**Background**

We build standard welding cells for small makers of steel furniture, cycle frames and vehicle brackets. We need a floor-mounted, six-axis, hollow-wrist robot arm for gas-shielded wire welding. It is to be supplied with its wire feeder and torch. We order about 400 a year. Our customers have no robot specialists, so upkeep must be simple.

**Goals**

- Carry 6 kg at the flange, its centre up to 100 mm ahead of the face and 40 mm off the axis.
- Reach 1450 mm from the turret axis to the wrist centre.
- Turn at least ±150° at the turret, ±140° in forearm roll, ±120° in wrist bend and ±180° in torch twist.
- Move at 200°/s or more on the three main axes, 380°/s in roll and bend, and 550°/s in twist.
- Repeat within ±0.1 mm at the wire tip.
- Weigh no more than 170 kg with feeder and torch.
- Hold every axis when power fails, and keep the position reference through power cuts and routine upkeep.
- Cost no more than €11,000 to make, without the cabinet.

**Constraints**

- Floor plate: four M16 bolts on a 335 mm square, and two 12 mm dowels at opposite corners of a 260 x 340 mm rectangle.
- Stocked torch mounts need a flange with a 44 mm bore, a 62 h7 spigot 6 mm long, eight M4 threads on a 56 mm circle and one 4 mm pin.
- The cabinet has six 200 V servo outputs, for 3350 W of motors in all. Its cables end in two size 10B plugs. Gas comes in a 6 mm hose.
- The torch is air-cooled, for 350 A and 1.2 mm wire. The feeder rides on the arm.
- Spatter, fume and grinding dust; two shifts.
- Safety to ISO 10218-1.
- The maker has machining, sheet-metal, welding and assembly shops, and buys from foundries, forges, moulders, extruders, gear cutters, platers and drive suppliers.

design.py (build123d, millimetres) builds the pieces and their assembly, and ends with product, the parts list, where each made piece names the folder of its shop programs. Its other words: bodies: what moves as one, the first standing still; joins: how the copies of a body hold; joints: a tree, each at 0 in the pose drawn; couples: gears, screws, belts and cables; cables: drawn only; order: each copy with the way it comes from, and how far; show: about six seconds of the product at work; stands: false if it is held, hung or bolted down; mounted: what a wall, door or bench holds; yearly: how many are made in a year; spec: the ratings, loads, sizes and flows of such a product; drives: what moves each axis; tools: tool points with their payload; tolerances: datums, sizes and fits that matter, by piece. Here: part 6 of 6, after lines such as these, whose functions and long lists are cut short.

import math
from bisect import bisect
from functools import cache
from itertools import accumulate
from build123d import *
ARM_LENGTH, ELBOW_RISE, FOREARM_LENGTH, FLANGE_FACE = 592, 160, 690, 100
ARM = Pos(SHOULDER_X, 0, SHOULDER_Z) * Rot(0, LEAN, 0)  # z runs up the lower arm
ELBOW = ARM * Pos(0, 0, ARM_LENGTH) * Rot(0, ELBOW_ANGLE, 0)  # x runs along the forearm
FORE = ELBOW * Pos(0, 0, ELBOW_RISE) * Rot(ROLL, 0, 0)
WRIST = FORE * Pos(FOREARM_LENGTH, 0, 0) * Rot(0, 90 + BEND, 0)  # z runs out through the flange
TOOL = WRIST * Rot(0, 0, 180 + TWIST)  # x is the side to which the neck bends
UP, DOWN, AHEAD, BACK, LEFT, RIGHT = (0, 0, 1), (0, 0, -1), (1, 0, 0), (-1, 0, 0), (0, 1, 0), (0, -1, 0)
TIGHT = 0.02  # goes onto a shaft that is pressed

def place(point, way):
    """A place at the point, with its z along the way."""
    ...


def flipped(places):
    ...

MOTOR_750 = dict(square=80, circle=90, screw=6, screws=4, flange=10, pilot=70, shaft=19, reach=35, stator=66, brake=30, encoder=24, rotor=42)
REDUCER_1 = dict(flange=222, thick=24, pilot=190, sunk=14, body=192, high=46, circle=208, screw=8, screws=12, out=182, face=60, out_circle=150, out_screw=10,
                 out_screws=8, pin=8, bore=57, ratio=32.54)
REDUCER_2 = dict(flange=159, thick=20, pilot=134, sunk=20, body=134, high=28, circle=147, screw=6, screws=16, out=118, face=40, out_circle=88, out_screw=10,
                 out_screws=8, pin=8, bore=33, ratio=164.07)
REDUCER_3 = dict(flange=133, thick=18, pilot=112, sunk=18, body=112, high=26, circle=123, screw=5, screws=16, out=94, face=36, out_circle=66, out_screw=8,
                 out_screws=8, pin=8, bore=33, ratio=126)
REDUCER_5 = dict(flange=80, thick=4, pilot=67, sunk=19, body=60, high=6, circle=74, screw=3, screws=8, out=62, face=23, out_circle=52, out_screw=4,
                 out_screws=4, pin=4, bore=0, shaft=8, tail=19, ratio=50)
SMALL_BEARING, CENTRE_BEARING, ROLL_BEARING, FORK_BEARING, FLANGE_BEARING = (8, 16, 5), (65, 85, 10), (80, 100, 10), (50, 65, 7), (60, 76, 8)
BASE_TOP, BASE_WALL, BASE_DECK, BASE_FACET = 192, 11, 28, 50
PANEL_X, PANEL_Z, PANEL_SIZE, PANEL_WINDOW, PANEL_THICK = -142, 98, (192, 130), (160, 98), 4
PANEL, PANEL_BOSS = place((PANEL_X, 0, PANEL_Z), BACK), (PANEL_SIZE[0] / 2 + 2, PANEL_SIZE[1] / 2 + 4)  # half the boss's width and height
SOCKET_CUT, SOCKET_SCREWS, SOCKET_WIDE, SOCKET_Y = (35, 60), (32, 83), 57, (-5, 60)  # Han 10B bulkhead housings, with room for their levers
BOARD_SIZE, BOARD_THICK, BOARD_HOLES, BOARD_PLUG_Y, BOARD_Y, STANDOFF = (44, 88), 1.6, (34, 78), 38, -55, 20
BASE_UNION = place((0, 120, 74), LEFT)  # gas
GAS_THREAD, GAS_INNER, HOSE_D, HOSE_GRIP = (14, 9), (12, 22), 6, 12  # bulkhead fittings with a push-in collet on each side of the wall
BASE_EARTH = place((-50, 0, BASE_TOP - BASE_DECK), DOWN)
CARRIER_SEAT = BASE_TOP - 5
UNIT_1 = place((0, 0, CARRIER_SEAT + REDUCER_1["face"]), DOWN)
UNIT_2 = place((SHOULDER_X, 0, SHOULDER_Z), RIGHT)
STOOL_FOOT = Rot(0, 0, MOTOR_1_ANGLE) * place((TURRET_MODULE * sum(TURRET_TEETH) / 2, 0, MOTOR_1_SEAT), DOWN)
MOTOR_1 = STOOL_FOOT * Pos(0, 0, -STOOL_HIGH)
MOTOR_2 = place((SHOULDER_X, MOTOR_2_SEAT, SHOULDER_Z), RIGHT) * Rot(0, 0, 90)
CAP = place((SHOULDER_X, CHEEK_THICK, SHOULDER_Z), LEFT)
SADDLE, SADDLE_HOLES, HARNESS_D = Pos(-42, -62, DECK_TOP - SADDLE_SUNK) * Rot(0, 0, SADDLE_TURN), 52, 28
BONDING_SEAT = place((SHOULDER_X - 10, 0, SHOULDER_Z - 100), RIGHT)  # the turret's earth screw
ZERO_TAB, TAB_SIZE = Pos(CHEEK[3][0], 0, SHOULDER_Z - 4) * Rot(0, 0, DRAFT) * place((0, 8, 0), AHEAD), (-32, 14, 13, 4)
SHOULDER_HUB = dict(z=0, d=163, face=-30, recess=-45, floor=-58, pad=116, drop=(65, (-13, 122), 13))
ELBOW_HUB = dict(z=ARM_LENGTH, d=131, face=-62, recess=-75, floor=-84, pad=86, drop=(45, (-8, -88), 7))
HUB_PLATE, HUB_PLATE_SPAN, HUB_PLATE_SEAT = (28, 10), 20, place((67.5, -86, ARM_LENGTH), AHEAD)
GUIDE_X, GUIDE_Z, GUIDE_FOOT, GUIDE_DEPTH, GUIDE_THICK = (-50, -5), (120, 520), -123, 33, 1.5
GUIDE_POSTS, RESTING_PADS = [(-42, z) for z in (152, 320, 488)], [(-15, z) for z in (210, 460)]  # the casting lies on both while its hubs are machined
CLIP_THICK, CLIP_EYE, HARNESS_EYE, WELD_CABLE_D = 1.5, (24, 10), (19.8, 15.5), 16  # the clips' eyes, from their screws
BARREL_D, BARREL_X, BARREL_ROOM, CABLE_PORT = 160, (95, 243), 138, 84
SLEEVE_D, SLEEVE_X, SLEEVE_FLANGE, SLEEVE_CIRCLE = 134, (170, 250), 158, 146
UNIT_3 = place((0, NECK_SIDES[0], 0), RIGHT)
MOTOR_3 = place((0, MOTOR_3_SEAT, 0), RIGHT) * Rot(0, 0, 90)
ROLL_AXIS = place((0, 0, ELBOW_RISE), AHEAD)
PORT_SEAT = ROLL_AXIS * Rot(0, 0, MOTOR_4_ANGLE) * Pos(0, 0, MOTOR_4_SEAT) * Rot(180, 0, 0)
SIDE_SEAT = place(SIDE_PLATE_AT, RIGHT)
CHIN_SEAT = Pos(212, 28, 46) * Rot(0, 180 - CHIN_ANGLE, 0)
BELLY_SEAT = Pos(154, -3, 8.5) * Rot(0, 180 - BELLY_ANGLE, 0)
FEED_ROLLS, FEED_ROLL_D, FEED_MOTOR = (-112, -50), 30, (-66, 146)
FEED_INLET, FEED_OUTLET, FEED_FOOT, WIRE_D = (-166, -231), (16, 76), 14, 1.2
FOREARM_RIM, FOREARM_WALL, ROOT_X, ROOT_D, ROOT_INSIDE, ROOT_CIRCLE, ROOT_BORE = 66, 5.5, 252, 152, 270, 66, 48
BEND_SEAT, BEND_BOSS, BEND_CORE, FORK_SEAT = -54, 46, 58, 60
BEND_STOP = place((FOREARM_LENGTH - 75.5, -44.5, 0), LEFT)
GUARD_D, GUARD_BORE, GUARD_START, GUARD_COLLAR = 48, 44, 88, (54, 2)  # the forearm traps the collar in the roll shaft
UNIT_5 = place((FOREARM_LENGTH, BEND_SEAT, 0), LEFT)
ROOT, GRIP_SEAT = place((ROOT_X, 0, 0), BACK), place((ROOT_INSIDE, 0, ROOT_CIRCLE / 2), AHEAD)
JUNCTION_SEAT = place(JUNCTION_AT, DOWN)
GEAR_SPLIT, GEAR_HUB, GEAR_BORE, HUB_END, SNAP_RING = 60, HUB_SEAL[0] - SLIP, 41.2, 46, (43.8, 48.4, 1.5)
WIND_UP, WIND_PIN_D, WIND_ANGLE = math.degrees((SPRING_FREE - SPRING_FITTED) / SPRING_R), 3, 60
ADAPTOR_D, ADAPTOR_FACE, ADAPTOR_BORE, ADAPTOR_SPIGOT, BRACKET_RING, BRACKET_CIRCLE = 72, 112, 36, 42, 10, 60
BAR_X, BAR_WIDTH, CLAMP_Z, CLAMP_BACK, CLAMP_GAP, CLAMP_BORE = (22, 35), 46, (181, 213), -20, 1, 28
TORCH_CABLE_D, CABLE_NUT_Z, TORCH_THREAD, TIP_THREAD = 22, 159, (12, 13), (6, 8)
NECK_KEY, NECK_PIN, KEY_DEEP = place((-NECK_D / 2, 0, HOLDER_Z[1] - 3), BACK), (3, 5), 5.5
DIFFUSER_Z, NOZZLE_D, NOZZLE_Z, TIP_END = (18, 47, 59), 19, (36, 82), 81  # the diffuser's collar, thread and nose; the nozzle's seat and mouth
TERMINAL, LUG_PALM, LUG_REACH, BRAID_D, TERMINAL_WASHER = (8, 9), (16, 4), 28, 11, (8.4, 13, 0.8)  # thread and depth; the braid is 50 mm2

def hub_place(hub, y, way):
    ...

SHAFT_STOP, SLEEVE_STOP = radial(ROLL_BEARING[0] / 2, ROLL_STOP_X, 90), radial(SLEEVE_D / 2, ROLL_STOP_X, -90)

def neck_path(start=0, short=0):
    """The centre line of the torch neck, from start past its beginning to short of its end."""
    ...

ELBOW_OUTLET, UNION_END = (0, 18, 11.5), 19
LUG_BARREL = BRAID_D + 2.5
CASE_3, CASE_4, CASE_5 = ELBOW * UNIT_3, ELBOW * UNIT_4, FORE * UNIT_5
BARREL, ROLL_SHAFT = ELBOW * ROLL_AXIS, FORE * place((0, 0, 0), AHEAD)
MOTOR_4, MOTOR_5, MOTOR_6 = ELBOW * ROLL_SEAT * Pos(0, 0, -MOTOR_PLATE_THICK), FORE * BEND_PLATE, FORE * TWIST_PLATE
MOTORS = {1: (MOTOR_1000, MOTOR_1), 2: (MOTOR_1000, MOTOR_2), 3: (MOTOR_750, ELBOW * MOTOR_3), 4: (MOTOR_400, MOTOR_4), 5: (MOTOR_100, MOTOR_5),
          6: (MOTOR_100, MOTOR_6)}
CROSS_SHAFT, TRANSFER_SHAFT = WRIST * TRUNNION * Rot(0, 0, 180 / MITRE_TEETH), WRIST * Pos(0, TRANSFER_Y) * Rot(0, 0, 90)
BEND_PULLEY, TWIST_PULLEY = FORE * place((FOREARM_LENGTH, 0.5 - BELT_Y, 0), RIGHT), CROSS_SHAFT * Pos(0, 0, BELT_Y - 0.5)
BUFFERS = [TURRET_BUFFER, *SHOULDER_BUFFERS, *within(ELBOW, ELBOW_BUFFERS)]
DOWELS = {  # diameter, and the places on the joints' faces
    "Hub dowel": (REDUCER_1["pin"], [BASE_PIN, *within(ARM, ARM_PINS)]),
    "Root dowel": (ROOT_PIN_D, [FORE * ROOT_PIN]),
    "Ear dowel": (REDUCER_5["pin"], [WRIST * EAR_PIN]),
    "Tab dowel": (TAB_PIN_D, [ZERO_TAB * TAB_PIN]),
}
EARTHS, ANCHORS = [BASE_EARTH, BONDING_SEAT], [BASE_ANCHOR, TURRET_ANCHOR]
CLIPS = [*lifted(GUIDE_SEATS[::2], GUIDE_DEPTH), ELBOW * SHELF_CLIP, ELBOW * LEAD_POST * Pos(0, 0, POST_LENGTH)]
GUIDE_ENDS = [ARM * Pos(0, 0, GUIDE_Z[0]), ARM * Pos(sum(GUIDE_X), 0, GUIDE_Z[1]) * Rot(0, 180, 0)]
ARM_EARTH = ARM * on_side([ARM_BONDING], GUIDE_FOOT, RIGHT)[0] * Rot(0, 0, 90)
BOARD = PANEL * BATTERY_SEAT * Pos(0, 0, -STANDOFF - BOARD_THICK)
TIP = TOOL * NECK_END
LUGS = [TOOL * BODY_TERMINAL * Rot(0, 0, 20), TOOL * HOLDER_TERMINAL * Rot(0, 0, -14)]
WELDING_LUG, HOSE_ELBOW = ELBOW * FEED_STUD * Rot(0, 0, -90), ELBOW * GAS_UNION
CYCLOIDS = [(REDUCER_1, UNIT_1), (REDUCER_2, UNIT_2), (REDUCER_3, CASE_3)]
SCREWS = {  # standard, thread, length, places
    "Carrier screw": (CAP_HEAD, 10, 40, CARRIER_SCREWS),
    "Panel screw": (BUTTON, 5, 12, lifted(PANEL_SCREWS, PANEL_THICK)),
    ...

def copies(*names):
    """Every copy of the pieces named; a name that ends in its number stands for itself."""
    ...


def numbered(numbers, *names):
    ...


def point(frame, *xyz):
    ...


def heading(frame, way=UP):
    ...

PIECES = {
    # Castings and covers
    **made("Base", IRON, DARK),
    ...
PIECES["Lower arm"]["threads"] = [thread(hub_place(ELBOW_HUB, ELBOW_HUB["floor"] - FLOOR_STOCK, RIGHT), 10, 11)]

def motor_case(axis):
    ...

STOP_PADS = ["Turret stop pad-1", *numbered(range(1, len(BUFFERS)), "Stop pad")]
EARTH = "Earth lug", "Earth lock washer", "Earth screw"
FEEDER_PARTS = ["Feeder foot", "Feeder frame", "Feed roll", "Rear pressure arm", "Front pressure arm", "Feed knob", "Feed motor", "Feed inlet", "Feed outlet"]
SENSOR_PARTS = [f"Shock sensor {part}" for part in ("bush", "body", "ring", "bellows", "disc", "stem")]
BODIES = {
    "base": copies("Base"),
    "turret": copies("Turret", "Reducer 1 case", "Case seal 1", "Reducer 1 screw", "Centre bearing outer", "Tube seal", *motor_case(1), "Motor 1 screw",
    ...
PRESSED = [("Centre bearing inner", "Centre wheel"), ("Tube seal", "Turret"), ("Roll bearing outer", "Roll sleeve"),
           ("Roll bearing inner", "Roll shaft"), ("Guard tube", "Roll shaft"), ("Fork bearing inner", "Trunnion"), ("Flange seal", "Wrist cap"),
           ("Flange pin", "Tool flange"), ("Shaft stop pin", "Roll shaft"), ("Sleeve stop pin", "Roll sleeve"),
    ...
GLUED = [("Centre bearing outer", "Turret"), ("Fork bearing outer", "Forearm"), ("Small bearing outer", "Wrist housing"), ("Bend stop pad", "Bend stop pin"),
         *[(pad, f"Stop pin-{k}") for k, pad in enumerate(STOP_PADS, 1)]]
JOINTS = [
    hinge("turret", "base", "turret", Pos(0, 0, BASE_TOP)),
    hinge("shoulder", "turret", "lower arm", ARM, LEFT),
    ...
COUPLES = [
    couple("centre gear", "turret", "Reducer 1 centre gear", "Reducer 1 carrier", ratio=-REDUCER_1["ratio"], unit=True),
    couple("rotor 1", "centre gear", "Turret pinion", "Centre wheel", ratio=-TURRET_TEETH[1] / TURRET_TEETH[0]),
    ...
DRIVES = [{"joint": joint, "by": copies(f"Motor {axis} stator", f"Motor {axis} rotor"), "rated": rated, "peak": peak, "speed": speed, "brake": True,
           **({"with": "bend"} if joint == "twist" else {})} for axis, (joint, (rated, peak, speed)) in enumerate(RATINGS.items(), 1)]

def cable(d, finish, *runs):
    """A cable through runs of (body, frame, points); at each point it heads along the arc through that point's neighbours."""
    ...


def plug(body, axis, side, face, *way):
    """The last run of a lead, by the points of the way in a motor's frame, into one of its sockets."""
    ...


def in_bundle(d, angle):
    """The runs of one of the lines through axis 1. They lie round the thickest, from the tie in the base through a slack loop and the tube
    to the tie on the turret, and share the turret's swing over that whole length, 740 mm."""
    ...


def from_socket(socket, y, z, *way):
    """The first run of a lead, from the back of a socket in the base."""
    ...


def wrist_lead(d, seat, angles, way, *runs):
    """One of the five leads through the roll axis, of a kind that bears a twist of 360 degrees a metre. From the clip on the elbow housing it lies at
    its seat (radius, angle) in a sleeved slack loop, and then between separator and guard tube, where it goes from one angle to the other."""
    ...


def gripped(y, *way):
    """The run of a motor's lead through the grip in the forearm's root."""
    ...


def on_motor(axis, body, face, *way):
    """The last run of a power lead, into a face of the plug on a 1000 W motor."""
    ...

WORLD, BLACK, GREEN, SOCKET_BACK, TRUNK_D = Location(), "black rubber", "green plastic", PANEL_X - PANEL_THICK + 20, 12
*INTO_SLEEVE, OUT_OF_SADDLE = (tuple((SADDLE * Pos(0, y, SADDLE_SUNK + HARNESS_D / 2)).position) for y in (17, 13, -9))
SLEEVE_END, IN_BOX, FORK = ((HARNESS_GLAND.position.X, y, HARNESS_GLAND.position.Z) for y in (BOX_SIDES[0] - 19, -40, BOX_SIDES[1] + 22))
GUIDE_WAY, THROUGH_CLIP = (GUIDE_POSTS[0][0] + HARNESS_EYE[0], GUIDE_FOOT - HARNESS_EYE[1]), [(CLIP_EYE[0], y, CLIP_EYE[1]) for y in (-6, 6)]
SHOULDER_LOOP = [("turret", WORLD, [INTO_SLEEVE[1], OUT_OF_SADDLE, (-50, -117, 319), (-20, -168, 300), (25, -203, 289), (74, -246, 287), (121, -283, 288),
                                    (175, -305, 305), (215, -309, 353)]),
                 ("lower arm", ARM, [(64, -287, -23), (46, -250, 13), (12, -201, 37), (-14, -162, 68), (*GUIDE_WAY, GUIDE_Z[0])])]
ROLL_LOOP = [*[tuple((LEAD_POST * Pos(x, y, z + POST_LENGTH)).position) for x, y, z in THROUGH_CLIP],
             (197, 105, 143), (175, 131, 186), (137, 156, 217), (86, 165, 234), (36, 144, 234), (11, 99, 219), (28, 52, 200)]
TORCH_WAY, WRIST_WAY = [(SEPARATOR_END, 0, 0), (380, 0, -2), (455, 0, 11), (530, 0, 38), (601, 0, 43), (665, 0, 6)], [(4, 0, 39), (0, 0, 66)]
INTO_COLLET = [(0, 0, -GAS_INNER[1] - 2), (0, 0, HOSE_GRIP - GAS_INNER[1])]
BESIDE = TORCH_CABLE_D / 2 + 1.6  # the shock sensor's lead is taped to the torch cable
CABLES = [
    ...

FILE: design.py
    cable(6, BLACK, from_socket(1, 0, 12, (-80, 48, 98)), *in_bundle(6, 48), ("turret", WORLD, [(6, 6, 373), (-30, -36, 419), (-38, -34, 427)]),
          plug("turret", 1, -1, -1, (-40, -37, -132))),
    # Motor 2: power and brake, encoder
    cable(11, BLACK, from_socket(0, 8, -16, (-108, 0, 82), (-57, 31, 78)), *in_bundle(11, 180), ("turret", WORLD, [(6, 21, 374), (33, 48, 412)]),
          on_motor(2, "turret", (0, 1, 0))),
    cable(6, BLACK, from_socket(1, 0, -12, (-80, 49, 86)), *in_bundle(6, 228), ("turret", WORLD, [(2, 10, 372), (9, 40, 425), (34, 58, 440), (68, 57, 443)]),
          plug("turret", 2, 1, 1, (10, 51, -31), (7, 45, -51), (-3, 45, -104), (19, 40, -128), (31, 28, -131))),
    # On to the upper arm: power and brakes, signals, gas
    cable(TRUNK_D, BLACK, from_socket(0, 8, -2, (-101, 2, 95), (-85, 12, 93), (-74, 21, 92)), *in_bundle(TRUNK_D, 0),
          ("turret", WORLD, [(5, -10, 385), (4, -11, 415), (-30, -3, 457), (-96, -9, 432), (-79, -6, 385), (-41, -5, 354), (-30, -23, 335), *INTO_SLEEVE])),
    cable(9, BLACK, from_socket(1, 0, 0, (-85, 40, 100)), *in_bundle(9, 90),
          ("turret", WORLD, [(17, 7, 367), (-9, -48, 442), (-111, 0, 412), (-38, -8, 372), (-27, -24, 338), *INTO_SLEEVE])),
    cable(HOSE_D, BLACK, ("base", BASE_UNION, INTO_COLLET[::-1]), ("base", WORLD, [(-16, 76, 66), (-68, 67, 50), (-76, 60, 56), (-70, 36, 81)]),
          *in_bundle(6, 132), ("turret", WORLD, [(-4, -1, 370), (-21, -13, 389), (-59, -17, 385), (-54, -9, 348), (-33, -24, 332), *INTO_SLEEVE])),
    # Battery and earth
    cable(3, "red plastic", ("base", BOARD, [(0, BOARD_PLUG_Y, -7), (0, BOARD_PLUG_Y, -12)]),
          ("base", WORLD, [(-98, -40, 60), (-92, 0, 62), (-100, 50, 70), *[(SOCKET_BACK + run, SOCKET_Y[1], PANEL_Z - 22) for run in (4, 0)]])),
    cable(5, GREEN, from_socket(0, 8, 23, (-90, 0, 139)), ("base", BASE_EARTH, [(-21, 0, 12), (-11, 0, 4.5)])),
    cable(5, GREEN, from_socket(0, -8, 23, (-85, 20, 127)), *in_bundle(5, 300), ("turret", WORLD, [(25, -17, 363), (49, -28, 358), (93, -21, 331)]),
          ("turret", BONDING_SEAT, [(-22, -1, 10), (-11, 0, 4.5)])),
    cable(4, GREEN, *SHOULDER_LOOP, ("lower arm", ARM, [(*GUIDE_WAY, 170), (-36, -132, 200)]), ("lower arm", ARM_EARTH, [(-18, 0, 4), (-11, 0, 3)])),
    # The harness in its sleeve, and on through the elbow housing
    cable(HARNESS_D, "#cfd0d2 plastic", *SHOULDER_LOOP,
          ("lower arm", ARM, [*[(*GUIDE_WAY, z) for z in (*(z for _, z in GUIDE_POSTS), GUIDE_Z[1])], (-42, -147, 583)]),
          ("upper arm", ELBOW, [(-25, -150, 59), (46, -145, 82), (112, -136, 75), (149, -111, 61), SLEEVE_END])),
    cable(20, BLACK, ("upper arm", ELBOW, [SLEEVE_END, IN_BOX, FORK])),
    cable(HOSE_D, BLACK, ("upper arm", ELBOW, [IN_BOX, (148, -12, 44), (130, 11, 22), (111, 6, 2)]), ("upper arm", HOSE_ELBOW, INTO_COLLET)),
    # Motors 3 and 4, and the feeder's motor
    cable(8, BLACK, ("upper arm", ELBOW, [FORK, (140, 97, 43), (78, 113, 33)]),
          plug("upper arm", 3, -1, -1, (8, -58, -107), (-26, -37, -104), (-33, -24, -104))),
    cable(5, BLACK, ("upper arm", ELBOW, [FORK, (140, 92, 41), (93, 99, 11)]), plug("upper arm", 3, 1, -1, (8, -57, -99), (33, -26, -104))),
    cable(7, BLACK, ("upper arm", ELBOW, [FORK, (132, 94, 60), (70, 93, 58), (16, 71, 64)]), plug("upper arm", 4, 1, -1, (27, -30, -97))),
    cable(5, BLACK, ("upper arm", ELBOW, [FORK, (134, 86, 58), (68, 62, 70), (12, 32, 94)]), plug("upper arm", 4, -1, -1, (-24, -25, -98))),
    cable(6, BLACK, ("upper arm", ELBOW, [FORK, (125, 109, 63), (41, 136, 101), (-12, 143, 133), (FEED_MOTOR[0] + 35, 144, FEED_MOTOR[1] - 4)])),
    # Through the roll axis to motors 5 and 6
    wrist_lead(5, (4.7, 90), (56, 27), [(188, 100, 57), (50, 26, 180)], gripped(8.5, (301, 11, 9), (323, 23, 4)),
               plug("forearm", 5, -1, -1, (-20, -29, -69))),
    wrist_lead(6, (3.1, 0), (38, 9), [(175, 85, 50), (51, 20, 184)], gripped(3, (316, 9, 13), (345, 23, 1)),
               plug("forearm", 5, 1, -1, (13, -26, -72))),
    wrist_lead(6, (3.1, 180), (19, -9), [(182, 86, 53), (55, 21, 190)], gripped(-3, (319, -13, 18), (370, -24, -7), (409, -28, -7)),
               plug("forearm", 6, 1, 1, (16, 19, -74))),
    wrist_lead(5, (4.7, 270), (1, -27), [(189, 81, 55), (50, 20, 196)], gripped(-8.5, (316, -19, 15), (372, -30, -7)),
               plug("forearm", 6, -1, 1, (-17, 22, -74))),
    # The shock sensor
    wrist_lead(3, (6.2, 46), (72, 50), [(192, 98, 56), (55, 35, 175)],
               ("forearm", FORE, [(276, 16, 7), (310, BESIDE, 0), *[(x, BESIDE, z) for x, _, z in TORCH_WAY[1:]]]),
               ("wrist", WRIST, [(x, BESIDE, z) for x, _, z in WRIST_WAY]),
               ("flange", TOOL, [(0, -BESIDE, ADAPTOR_FACE), (0, -18, 140), (-2, -27, 178), (-6, -31, 214), (-14, -22, 240), (-21, -9, 252)])),
    cable(WELD_CABLE_D, BLACK, ("upper arm", ELBOW, ROLL_LOOP)),  # the sleeve of these five
    # Welding current, wire conduit, gas hose, torch cable and the wire's liner
    cable(WELD_CABLE_D, "#5a5b5e rubber", ("base", WORLD, [(270, -570, 8), (262, -420, 55), (246, -367, 152), (227, -365, 252)]),
          ("turret", WORLD, [(209, -339, 351), (165, -258, 447)]), ("lower arm", CLIPS[0], THROUGH_CLIP),
          ("lower arm", ARM, [(-12, -168, 260), (-14, -168, 390)]), ("lower arm", CLIPS[1], THROUGH_CLIP),
          ("lower arm", ARM, [(-59, -170, 563), (-142, -143, 575), (-196, -95, 578)]), ("upper arm", ELBOW, [(-190, -33, -60), (-156, 24, 0)]),
          ("upper arm", CLIPS[2], THROUGH_CLIP), ("upper arm", WELDING_LUG, [(x, 0, WELD_CABLE_D / 2) for x in (-50, -36)])),
    cable(12, BLACK, ("upper arm", ELBOW, [(FEED_INLET[1], 0, ELBOW_RISE), (-285, 0, 157), (-337, 0, 151)])),
    cable(7, BLACK, ("base", WORLD, [(-560, 690, 4), (-430, 510, 34), (-330, 380, 170), (-276, 320, 350), (-252, 272, 528)]),
          ("turret", WORLD, [(-262, 222, 672), (-310, 182, 760), (-405, 140, 818), (-560, 80, 909), (-655, 35, 1018), (-668, 10, 1126), (-605, 0, 1206)]),
          ("upper arm", ELBOW, [(-415, 0, 138), (-337, 0, 151)])),
    cable(HOSE_D, BLACK, ("upper arm", HOSE_ELBOW, [(0, ELBOW_OUTLET[1] + run, ELBOW_OUTLET[2]) for run in (1 - HOSE_GRIP, 2)]),
          ("upper arm", ELBOW, [(100, -47, 45), (79, -46, 77), (55, -45, 95), (14, -42, 120), (-13, -40, 163), (-13, -32, 221),
                                (10, -16, 240), (FEED_OUTLET[0] + 28, -2, 218), (FEED_OUTLET[0] + 30, 0, ELBOW_RISE + 24)])),
    cable(TORCH_CABLE_D, BLACK, ("upper arm", ELBOW, [(FEED_OUTLET[1], 0, ELBOW_RISE), (GUARD_START + 20, 0, ELBOW_RISE)]), ("forearm", FORE, TORCH_WAY),
          ("wrist", WRIST, WRIST_WAY), ("flange", TOOL, [(0, 0, ADAPTOR_FACE), (0, 0, CABLE_NUT_Z)])),
    cable(4, "zinc steel", ("flange", TOOL, [(0, 0, CABLE_NUT_Z), *[tuple(neck_path() @ (k / 12)) for k in range(13)]]),
          ("flange", TIP, [(0, 0, DIFFUSER_Z[2] - 6)])),
    # The braid that carries the welding current round the shock sensor
    cable(BRAID_D, "#b9b5ae plastic", ("flange", LUGS[0], [(run - LUG_REACH, 0, LUG_BARREL / 2) for run in (3, 0)]),
          ("flange", TOOL, [(-43, 22, 254), (-42, 21, 275), (-31, 19, 293)]), ("flange", LUGS[1], [(run - LUG_REACH, 0, LUG_BARREL / 2) for run in (0, 3)])),
]


def put(at, travel, *names, way=UP, **how):
    """A step that brings the copies, or a group, in along the z of a place."""
    return {"put": [names[0]] if names[0][0] == "@" else copies(*names), "from": heading(at, way), "travel": travel, **how}


def first(*names):
    return {"put": copies(*names)}


def driven(*names):
    """Steps that drive the screws of each name."""
    return [put(SCREWS[name][3][0], SCREWS[name][2] + 6, name) for name in names]


def driven_singly(name):
    return [put(at, 30, copy) for at, copy in zip(SCREWS[name][3], copies(name))]


def group(name, at, travel, *steps, way=UP):
    """Steps that are done aside, and the step that brings what they built."""
    return [{"group": name, "steps": list(steps)}, put(at, travel, "@" + name, way=way)]


def wound(name):
    # A belt is hooked over its pulleys with the motor slid in, and the motor is then drawn back
    return {"put": copies(name), "in_place": "wound"}


def stop_steps(*numbers):
    return [put(BUFFERS[k - 1], 40, copy) for k in numbers for copy in (f"Stop pin-{k}", STOP_PADS[k - 1])]


def dowel_step(name, number=1):
    return put(DOWELS[name][1][number - 1], 30, f"{name}-{number}")


def wiring_steps(number, anchor):
    """The earth screw and the cable anchor of the base (1) or the turret (2)."""
    return [*[put(EARTHS[number - 1], 22, copy) for copy in numbered([number], *EARTH)],
            *[put(ANCHORS[number - 1], 22, copy) for copy in (anchor, f"Anchor screw-{number}")]]


def rings(name, number=1):
    return f"{name} inner-{number}", f"{name} outer-{number}"


def whole_motor(axis):
    return *motor_case(axis), f"Motor {axis} rotor"


def cycloid_steps(axis):
    at = CYCLOIDS[axis - 1][1]
    return first(f"Reducer {axis} case", f"Reducer {axis} carrier"), put(at, 30, f"Case seal {axis}", way=DOWN), put(at, 10, f"Face seal {axis}")


def input_steps(axis):
    at = MOTORS[axis][1]
    return first(*whole_motor(axis)), put(at, 12, f"Key-{axis}", way=AHEAD), put(at, 40, f"Reducer {axis} input gear"), *driven(f"Input {axis} screw")


def wave_unit(axis):
    return f"Reducer {axis} case", f"Reducer {axis} flexspline", f"Reducer {axis} wave generator"


ORDER = [
    # Base and axis 1
    first("Base"), put(WORLD, 20, "Cable tube"), *stop_steps(1), dowel_step("Hub dowel"), *wiring_steps(1, "Base anchor"),
    put(CAP, 30, "Hose union", "Grease plug-7"), put(WORLD, 20, "Drain seal"),
    *group("turret", WORLD, 150,
           first("Turret"), put(UNIT_1, 120, "Tube seal"),
           *group("reducer 1", UNIT_1, 110, *cycloid_steps(1),
                  *group("centre gear", WORLD, 40,  # it stands on the press's anvil while the bearing goes on
                         first("Reducer 1 centre gear"), put(WORLD, 20, "Centre wheel"), *driven("Wheel screw"), put(WORLD, 20, *rings("Centre bearing")))),
           *driven("Reducer 1 screw")),
    *driven("Carrier screw"),
    *group("panel", PANEL, 40,
           first("Connector panel"), put(PANEL, 24, "Standoff"), put(BOARD, 10, "Battery board", way=DOWN), *driven("Board screw"),
           put(PANEL, 30, "Power socket", "Signal socket"), *driven("Socket screw"), put(PANEL, 50, "Battery hatch"), *driven("Battery hatch screw")),
    *driven("Panel screw"), put(WORLD, 20, "Motor seal-4"), put(WORLD, 20, "Motor stool"), put(WORLD, 20, "Motor seal-1"),
    *group("motor 1", WORLD, 90,
           first(*whole_motor(1)), put(MOTOR_1, 12, "Key-1", way=AHEAD), put(MOTOR_1, 40, "Turret pinion"), *driven("Pinion screw")),
    *driven("Motor 1 screw"), put(WORLD, 20, "Grease plug-1", "Grease plug-2"), put(WORLD, 20, "Harness saddle"), *driven("Saddle screw"),
    *stop_steps(2, 3), *wiring_steps(2, "Cable anchor"),
    # Axis 2 and the lower arm
    *group("reducer 2", UNIT_2, 40, *cycloid_steps(2)), *driven("Reducer 2 screw"), put(CAP, 20, "Motor seal-2", "Grease plug-3"),
    *group("motor 2", CAP, 80, *input_steps(2)), *driven("Motor 2 screw"), put(CAP, 150, "Motor cap"), *driven("Cap screw"),
    *group("lower arm", UNIT_2, 40, first("Lower arm"), dowel_step("Hub dowel", 2), dowel_step("Hub dowel", 3)),
    put(UNIT_2, 70, "Shoulder washer"), *driven("Shoulder screw"), put(UNIT_2, 80, "Grease plug-4"),
    dowel_step("Tab dowel"), put(ZERO_TAB, 10, "Zero tab"), *driven("Tab screw"),
    # Axis 3
    *group("elbow", CAP, 40,
           first("Elbow housing"), *group("reducer 3", CASE_3, 40, *cycloid_steps(3)), *driven("Reducer 3 screw"), *stop_steps(4, 5),
           put(CASE_3, 30, "Harness gland", "Hose elbow", "Elbow pointer"), put(CAP, 30, "Motor seal-3", "Grease plug-5"),
           *group("motor 3", CAP, 90, *input_steps(3)), *driven("Motor 3 screw"), put(CAP, 20, "Motor gland"), put(CAP, 120, "Motor hood"),
           *driven("Hood screw")),
    put(UNIT_2, 45, "Elbow washer"), *driven("Elbow screw"),
    # Axis 4 and the forearm
    *group("roll cartridge", BARREL, 170,
           first(*wave_unit(4)), put(BARREL, 20, "Roll shaft"), *driven("Roll shaft screw"), put(ROLL_SHAFT * SHAFT_STOP, 16, "Shaft stop pin"),
           put(BARREL, 170, "Guard tube"), put(BARREL, 100, "Roll sleeve"), put(BARREL * SLEEVE_STOP, 30, "Sleeve stop pin"), *driven("Reducer 4 screw"),
           put(BARREL, 30, *rings("Roll bearing")), put(BARREL, 40, "Roll pulley", way=DOWN), *driven_singly("Roll pulley screw")),
    *driven("Sleeve screw, thread lock"),
    *group("motor 4", BARREL, 40,
           first(*whole_motor(4)), put(MOTOR_4, 30, "Roll motor plate"), *driven("Motor 4 screw"), put(MOTOR_4, 30, "Roll motor pulley"),
           *driven("Roll driver screw"), way=DOWN),
    wound("Roll belt"), *driven("Roll plate screw"), put(ELBOW * PORT_SEAT, 12, "Port cover"), *driven("Port cover screw"),
    put(BARREL, 16, "Guard bush", way=DOWN), dowel_step("Root dowel"),
    *group("forearm", BARREL, 20, first("Forearm"), put(FORE * BEND_STOP, 50, "Bend stop pin", way=DOWN), put(FORE * BEND_STOP, 35, "Bend stop pad")),
    *driven("Root screw"), put(BARREL, 16, "Lead grip"), *driven("Grip screw"),
    # Axes 5 and 6
    *group("wrist", BARREL, 120,
           first("Wrist housing"), dowel_step("Ear dowel"), put(WRIST, 30, "Hub seal"),
           *group("transfer shaft", WRIST, 80,
                  first("Transfer shaft"), put(WRIST, 60, *rings("Thrust bearing"), way=DOWN), put(WRIST, 50, "Bearing spacer", way=DOWN),
                  put(WRIST, 20, *rings("Small bearing"), way=DOWN), put(WRIST, 12, "Mitre shim-1", way=DOWN)),
           {"put": ["Mitre gear-1"], "path": [heading(WRIST, (0, 0, -7)), heading(WRIST, (0, 30, 0))]},
           put(WRIST, 20, "Grease plug-6", way=DOWN), put(WRIST, 12, "Wrist plug", way=BACK), put(WRIST, 30, "Bearing keeper"), put(WRIST, 30, "Keeper screw"),
           *group("flange", WRIST, 40,
                  first("Tool flange"), put(WRIST, 20, *rings("Flange bearing"), way=DOWN), put(WRIST, 40, "Wrist liner", way=DOWN),
                  *group("flange gear", WRIST, 40, first("Flange gear"), put(WRIST, 12, "Nose seal"), way=DOWN),
                  *driven("Flange gear screw"), put(WRIST, 25, "Scissor spring", way=DOWN),
                  put(WRIST, 25, "Scissor gear", way=DOWN, turn={"at": point(TOOL, 0, 0, GEAR_SPLIT), "axis": heading(TOOL), "angle": round(WIND_UP, 1)}),
                  put(WRIST, 15, "Snap ring", way=DOWN), put(WRIST, 16, "Flange pin")),
           *group("wrist cap", WRIST, 40, first("Wrist cap"), put(WRIST, 12, "Flange seal")), *driven("Wrist cap screw"),
           put(WRIST, 12, "Flange plug")),  # in place of the wind-up pin
    put(CASE_5, 50, *wave_unit(5), way=DOWN), *driven("Reducer 5 screw", "Ear screw"),

    *group("trunnion", CROSS_SHAFT, 55,
           first("Trunnion"), put(CROSS_SHAFT, 20, "Cross seal", way=DOWN), put(CROSS_SHAFT, 20, *rings("Thrust bearing", 2), way=DOWN),
           put(CROSS_SHAFT, 50, "Cross shaft"),
           put(CROSS_SHAFT, 40, "Mitre shim-2", way=DOWN), put(CROSS_SHAFT, 40, "Mitre gear-2", way=DOWN),
           put(CROSS_SHAFT, 12, *rings("Tail bearing"), way=DOWN), put(CROSS_SHAFT, 45, *rings("Fork bearing"), way=DOWN)),
    *driven("Trunnion screw"), put(TWIST_PULLEY, 20, "Twist pulley"), *driven_singly("Twist pulley screw"), put(BEND_PULLEY, 20, "Bend pulley"),
    *driven_singly("Bend pulley screw"),
    *group("motor 5", MOTOR_5, 130,
           first(*whole_motor(5)), put(MOTOR_5, 30, "Wrist motor plate-1"), *driven("Motor 5 screw"), put(MOTOR_5, 30, "Wrist motor pulley-1"),
           *driven("Bend driver screw")),
    *group("motor 6", MOTOR_6, 130,
           first(*whole_motor(6)), put(MOTOR_6, 30, "Wrist motor plate-2"), *driven("Motor 6 screw"), put(MOTOR_6, 30, "Twist motor pulley"),
           *driven("Twist driver screw")),
    *driven("Twist plate screw"),
    *group("counter", MOTOR_6, 40,
           first("Counter plate"), put(MOTOR_6, 10, "Counter stud"),
           *group("counter pulley", MOTOR_6, 20, first("Counter pulley"), put(MOTOR_6, 16, *rings("Counter bearing"), way=DOWN)),
           put(MOTOR_6, 16, "Counter washer"), put(MOTOR_6, 24, "Counter stud screw")),
    wound("Bend belt"), wound("Counter belt"), wound("Twist belt"), *driven("Bend plate screw", "Counter plate screw"),
    put(MOTOR_5, 20, "Right cover"), *driven("Right cover screw"), put(MOTOR_6, 20, "Left cover"), *driven("Left cover screw"),
    put(FORE * JUNCTION_SEAT, 20, "Junction cap"), *driven("Junction screw"),
    put(ELBOW * SIDE_SEAT, 10, "Side hatch"), *driven("Side hatch screw"), put(ELBOW * CHIN_SEAT, 10, "Chin hatch"), *driven("Chin hatch screw"),
    put(ELBOW * BELLY_SEAT, 10, "Belly hatch"), *driven("Belly hatch screw"), put(ARM * HUB_PLATE_SEAT, 10, "Hub plate"), *driven("Hub plate screw"),
    # Feeder and torch
    *group("feeder", ELBOW, 300,
           first(*FEEDER_PARTS), put(BARREL, 24, "Separator"), put(ELBOW, 20, "Feeder shelf", way=DOWN), *driven("Feeder screw, thread lock"), way=BACK),
    *driven("Shelf screw, thread lock"), *[put(WELDING_LUG, 30, name) for name in ("Welding lug", "Stud washer", "Stud nut", "Terminal boot")],
    put(CLIPS[2], 10, "Cable clip-3"), *driven("Shelf clip screw, thread lock"),
    put(TOOL, 20, "Torch adaptor"), *driven("Adaptor screw"), put(TOOL, 20, "Torch bracket"), *driven("Bracket screw"),
    *group("torch", TOOL, 90,
           first("Torch body"), put(TOOL, 50, "Insulating bush", way=DOWN), put(TOOL, 20, "Torch cable nut", "Torch cable sleeve", way=DOWN),
           put(TOOL, 20, *SENSOR_PARTS), *group("neck holder", TOOL, 20, first("Neck holder"), put(TOOL, 20, "Neck seal")),
           put(LUGS[0], 10, "Cable lug"), put(LUGS[0], 10, "Terminal washer"), *driven("Terminal screw"),
           *group("neck", TOOL, 20,
                  first("Torch neck"), {"put": ["Neck jacket-1"], "along": "Torch neck-1"}, put(TOOL * NECK_KEY, 10, "Neck pin"), put(TIP, 20, "Diffuser"),
                  put(TIP, 50, "Nozzle insulator"), put(TIP, 12, "Contact tip"), put(TIP, 50, "Gas nozzle")),
           *driven("Neck screw"), way=BACK),
    put(TOOL, 20, "Torch clamp", way=BACK), *driven("Clamp screw"),
    # The last covers
    put(UNIT_2, 70, "Shoulder cover"), *driven("Shoulder cover screw"), put(UNIT_2, 40, "Elbow cover"), put(UNIT_2, 50, "Elbow cap"),
    put(UNIT_2, 10, "Arm earth lug"), put(UNIT_2, 10, "Bonding washer-1"), *driven("Arm earth screw"),
    put(UNIT_2, 10, "Harness clip"), put(UNIT_2, 35, *numbered((1, 2, 3), "Guide post")),
    *group("cable guide", UNIT_2, 40, first("Cable guide"), *[put(at, 12, copy, way=DOWN) for at, copy in zip(GUIDE_ENDS, copies("Edge strip"))]),
    put(UNIT_2, 10, *numbered((1, 2), "Cable clip"), "Bonding washer-2"), *driven("Guide screw"),
    put(CAP, 10, "Guide post-4"), put(CAP, 10, "Cable clip-4"), *driven("Lead clip screw"),
]


def seats(face, *bores):
    """The tolerances of a housing: the face that it seats on, and H7 bores (place, diameter, depth), of which the first locates it."""
    features = [{"at": point(at, 0, 0, -depth), "d": d, "size": "H7", "position": 0.1, "ra": 1.6} for at, d, depth in bores]
    return {"general": "ISO 2768-mK", "datums": [point(face, 0, 0, 0), point(bores[0][0], bores[0][1] / 2, 0, -bores[0][2])], "features": features}


BEND_FACE = UNIT_5 * Rot(180, 0, 0)
TOLERANCES = {
    "Base": seats(Pos(REDUCER_1["out"] / 2 - 3, 0, CARRIER_SEAT), (Pos(0, 0, BASE_TOP), REDUCER_1["out"], 3)),
    "Turret": seats(UNIT_1 * Pos(REDUCER_1["circle"] / 2, 0), (UNIT_1, REDUCER_1["pilot"], 8), (UNIT_2, REDUCER_2["pilot"], 8),
                    *[(flipped([at])[0], MOTOR_750["pilot"], 2) for at in (STOOL_FOOT, MOTOR_2)]),
    "Lower arm": seats(place((REDUCER_2["out_circle"] / 2, -REDUCER_2["face"], 0), LEFT),
                       *[(hub_place(hub, hub["face"], LEFT), unit["out"], 4) for hub, unit in ((SHOULDER_HUB, REDUCER_2), (ELBOW_HUB, REDUCER_3))]),
    "Elbow housing": seats(UNIT_3 * Pos(REDUCER_3["circle"] / 2, 0), (UNIT_3, REDUCER_3["pilot"], 8), (flipped([MOTOR_3])[0], MOTOR_750["pilot"], 2),
                           (ROLL_AXIS * Pos(0, 0, BARREL_X[1]), SLEEVE_D, 8)),
    "Forearm": seats(ROOT * Pos(ROOT_D / 2 - 10, 0), (ROOT, ROLL_BEARING[0], 2), (BEND_FACE, REDUCER_5["pilot"], 4),
                     (place((FOREARM_LENGTH, FORK_SEAT, 0), LEFT), FORK_BEARING[1] + TIGHT, 4)),
}

product = {
    "name": "Six-axis hollow-wrist arc welding robot arm, 1450 mm reach",
    "yearly": 400,
    "pieces": PIECES,
    "bodies": BODIES,
    "joins": [*[[*copies(*pair), "press"] for pair in PRESSED], *[[*copies(*pair), "glue"] for pair in GLUED],
              ["Torch clamp-1", "Insulating bush-1", "clamp"], ["Neck holder-1", "Torch neck-1", "clamp"], ["Snap ring-1", "Flange gear-1", "snap"],
              *[[strip, "Cable guide-1", "clamp"] for strip in copies("Edge strip")]],
    "joints": JOINTS,
    "couples": COUPLES,
    "drives": DRIVES,
    "tools": [{"on": "Tool flange-1", "at": point(TOOL, 0, 0, FLANGE_FACE), "payload_kg": 6}],
    "cables": CABLES,
    "order": ORDER,
    "show": [
        {"move": {"turret": -45, "shoulder": 38, "elbow": -14, "roll": 25, "bend": -28, "twist": -110}, "seconds": 1.5},
        {"move": {"turret": -40, "shoulder": 52, "elbow": -16, "roll": 30, "bend": -36, "twist": -100}, "seconds": 0.7},
        {"move": {"turret": 0, "shoulder": 38, "elbow": 8, "roll": 5, "bend": -44, "twist": 0}, "seconds": 1.4, "steady": True},
        {"move": {"turret": 40, "shoulder": 52, "elbow": -16, "roll": -20, "bend": -36, "twist": 110}, "seconds": 1.4, "steady": True},
        {"move": {"turret": 0, "shoulder": 0, "elbow": 0, "roll": 0, "bend": 0, "twist": 0}, "seconds": 1.5},
    ],
    "stands": False,
    "mounted": ["Base-1"],
    "tolerances": TOLERANCES,
    "spec": {"grams": 150000, "volts": 200, "watts": 3350,  # the mass is an estimate: 145 kg for the arm, and 5 kg for feeder and torch
             "flows": [{"of": "argon", "bar": 0.5, "in": point(TOOL, 0, 0, CLAMP_Z[0]), "out": point(TIP, 6, 0, NOZZLE_Z[1] - 2), "bore": 2}]},
}
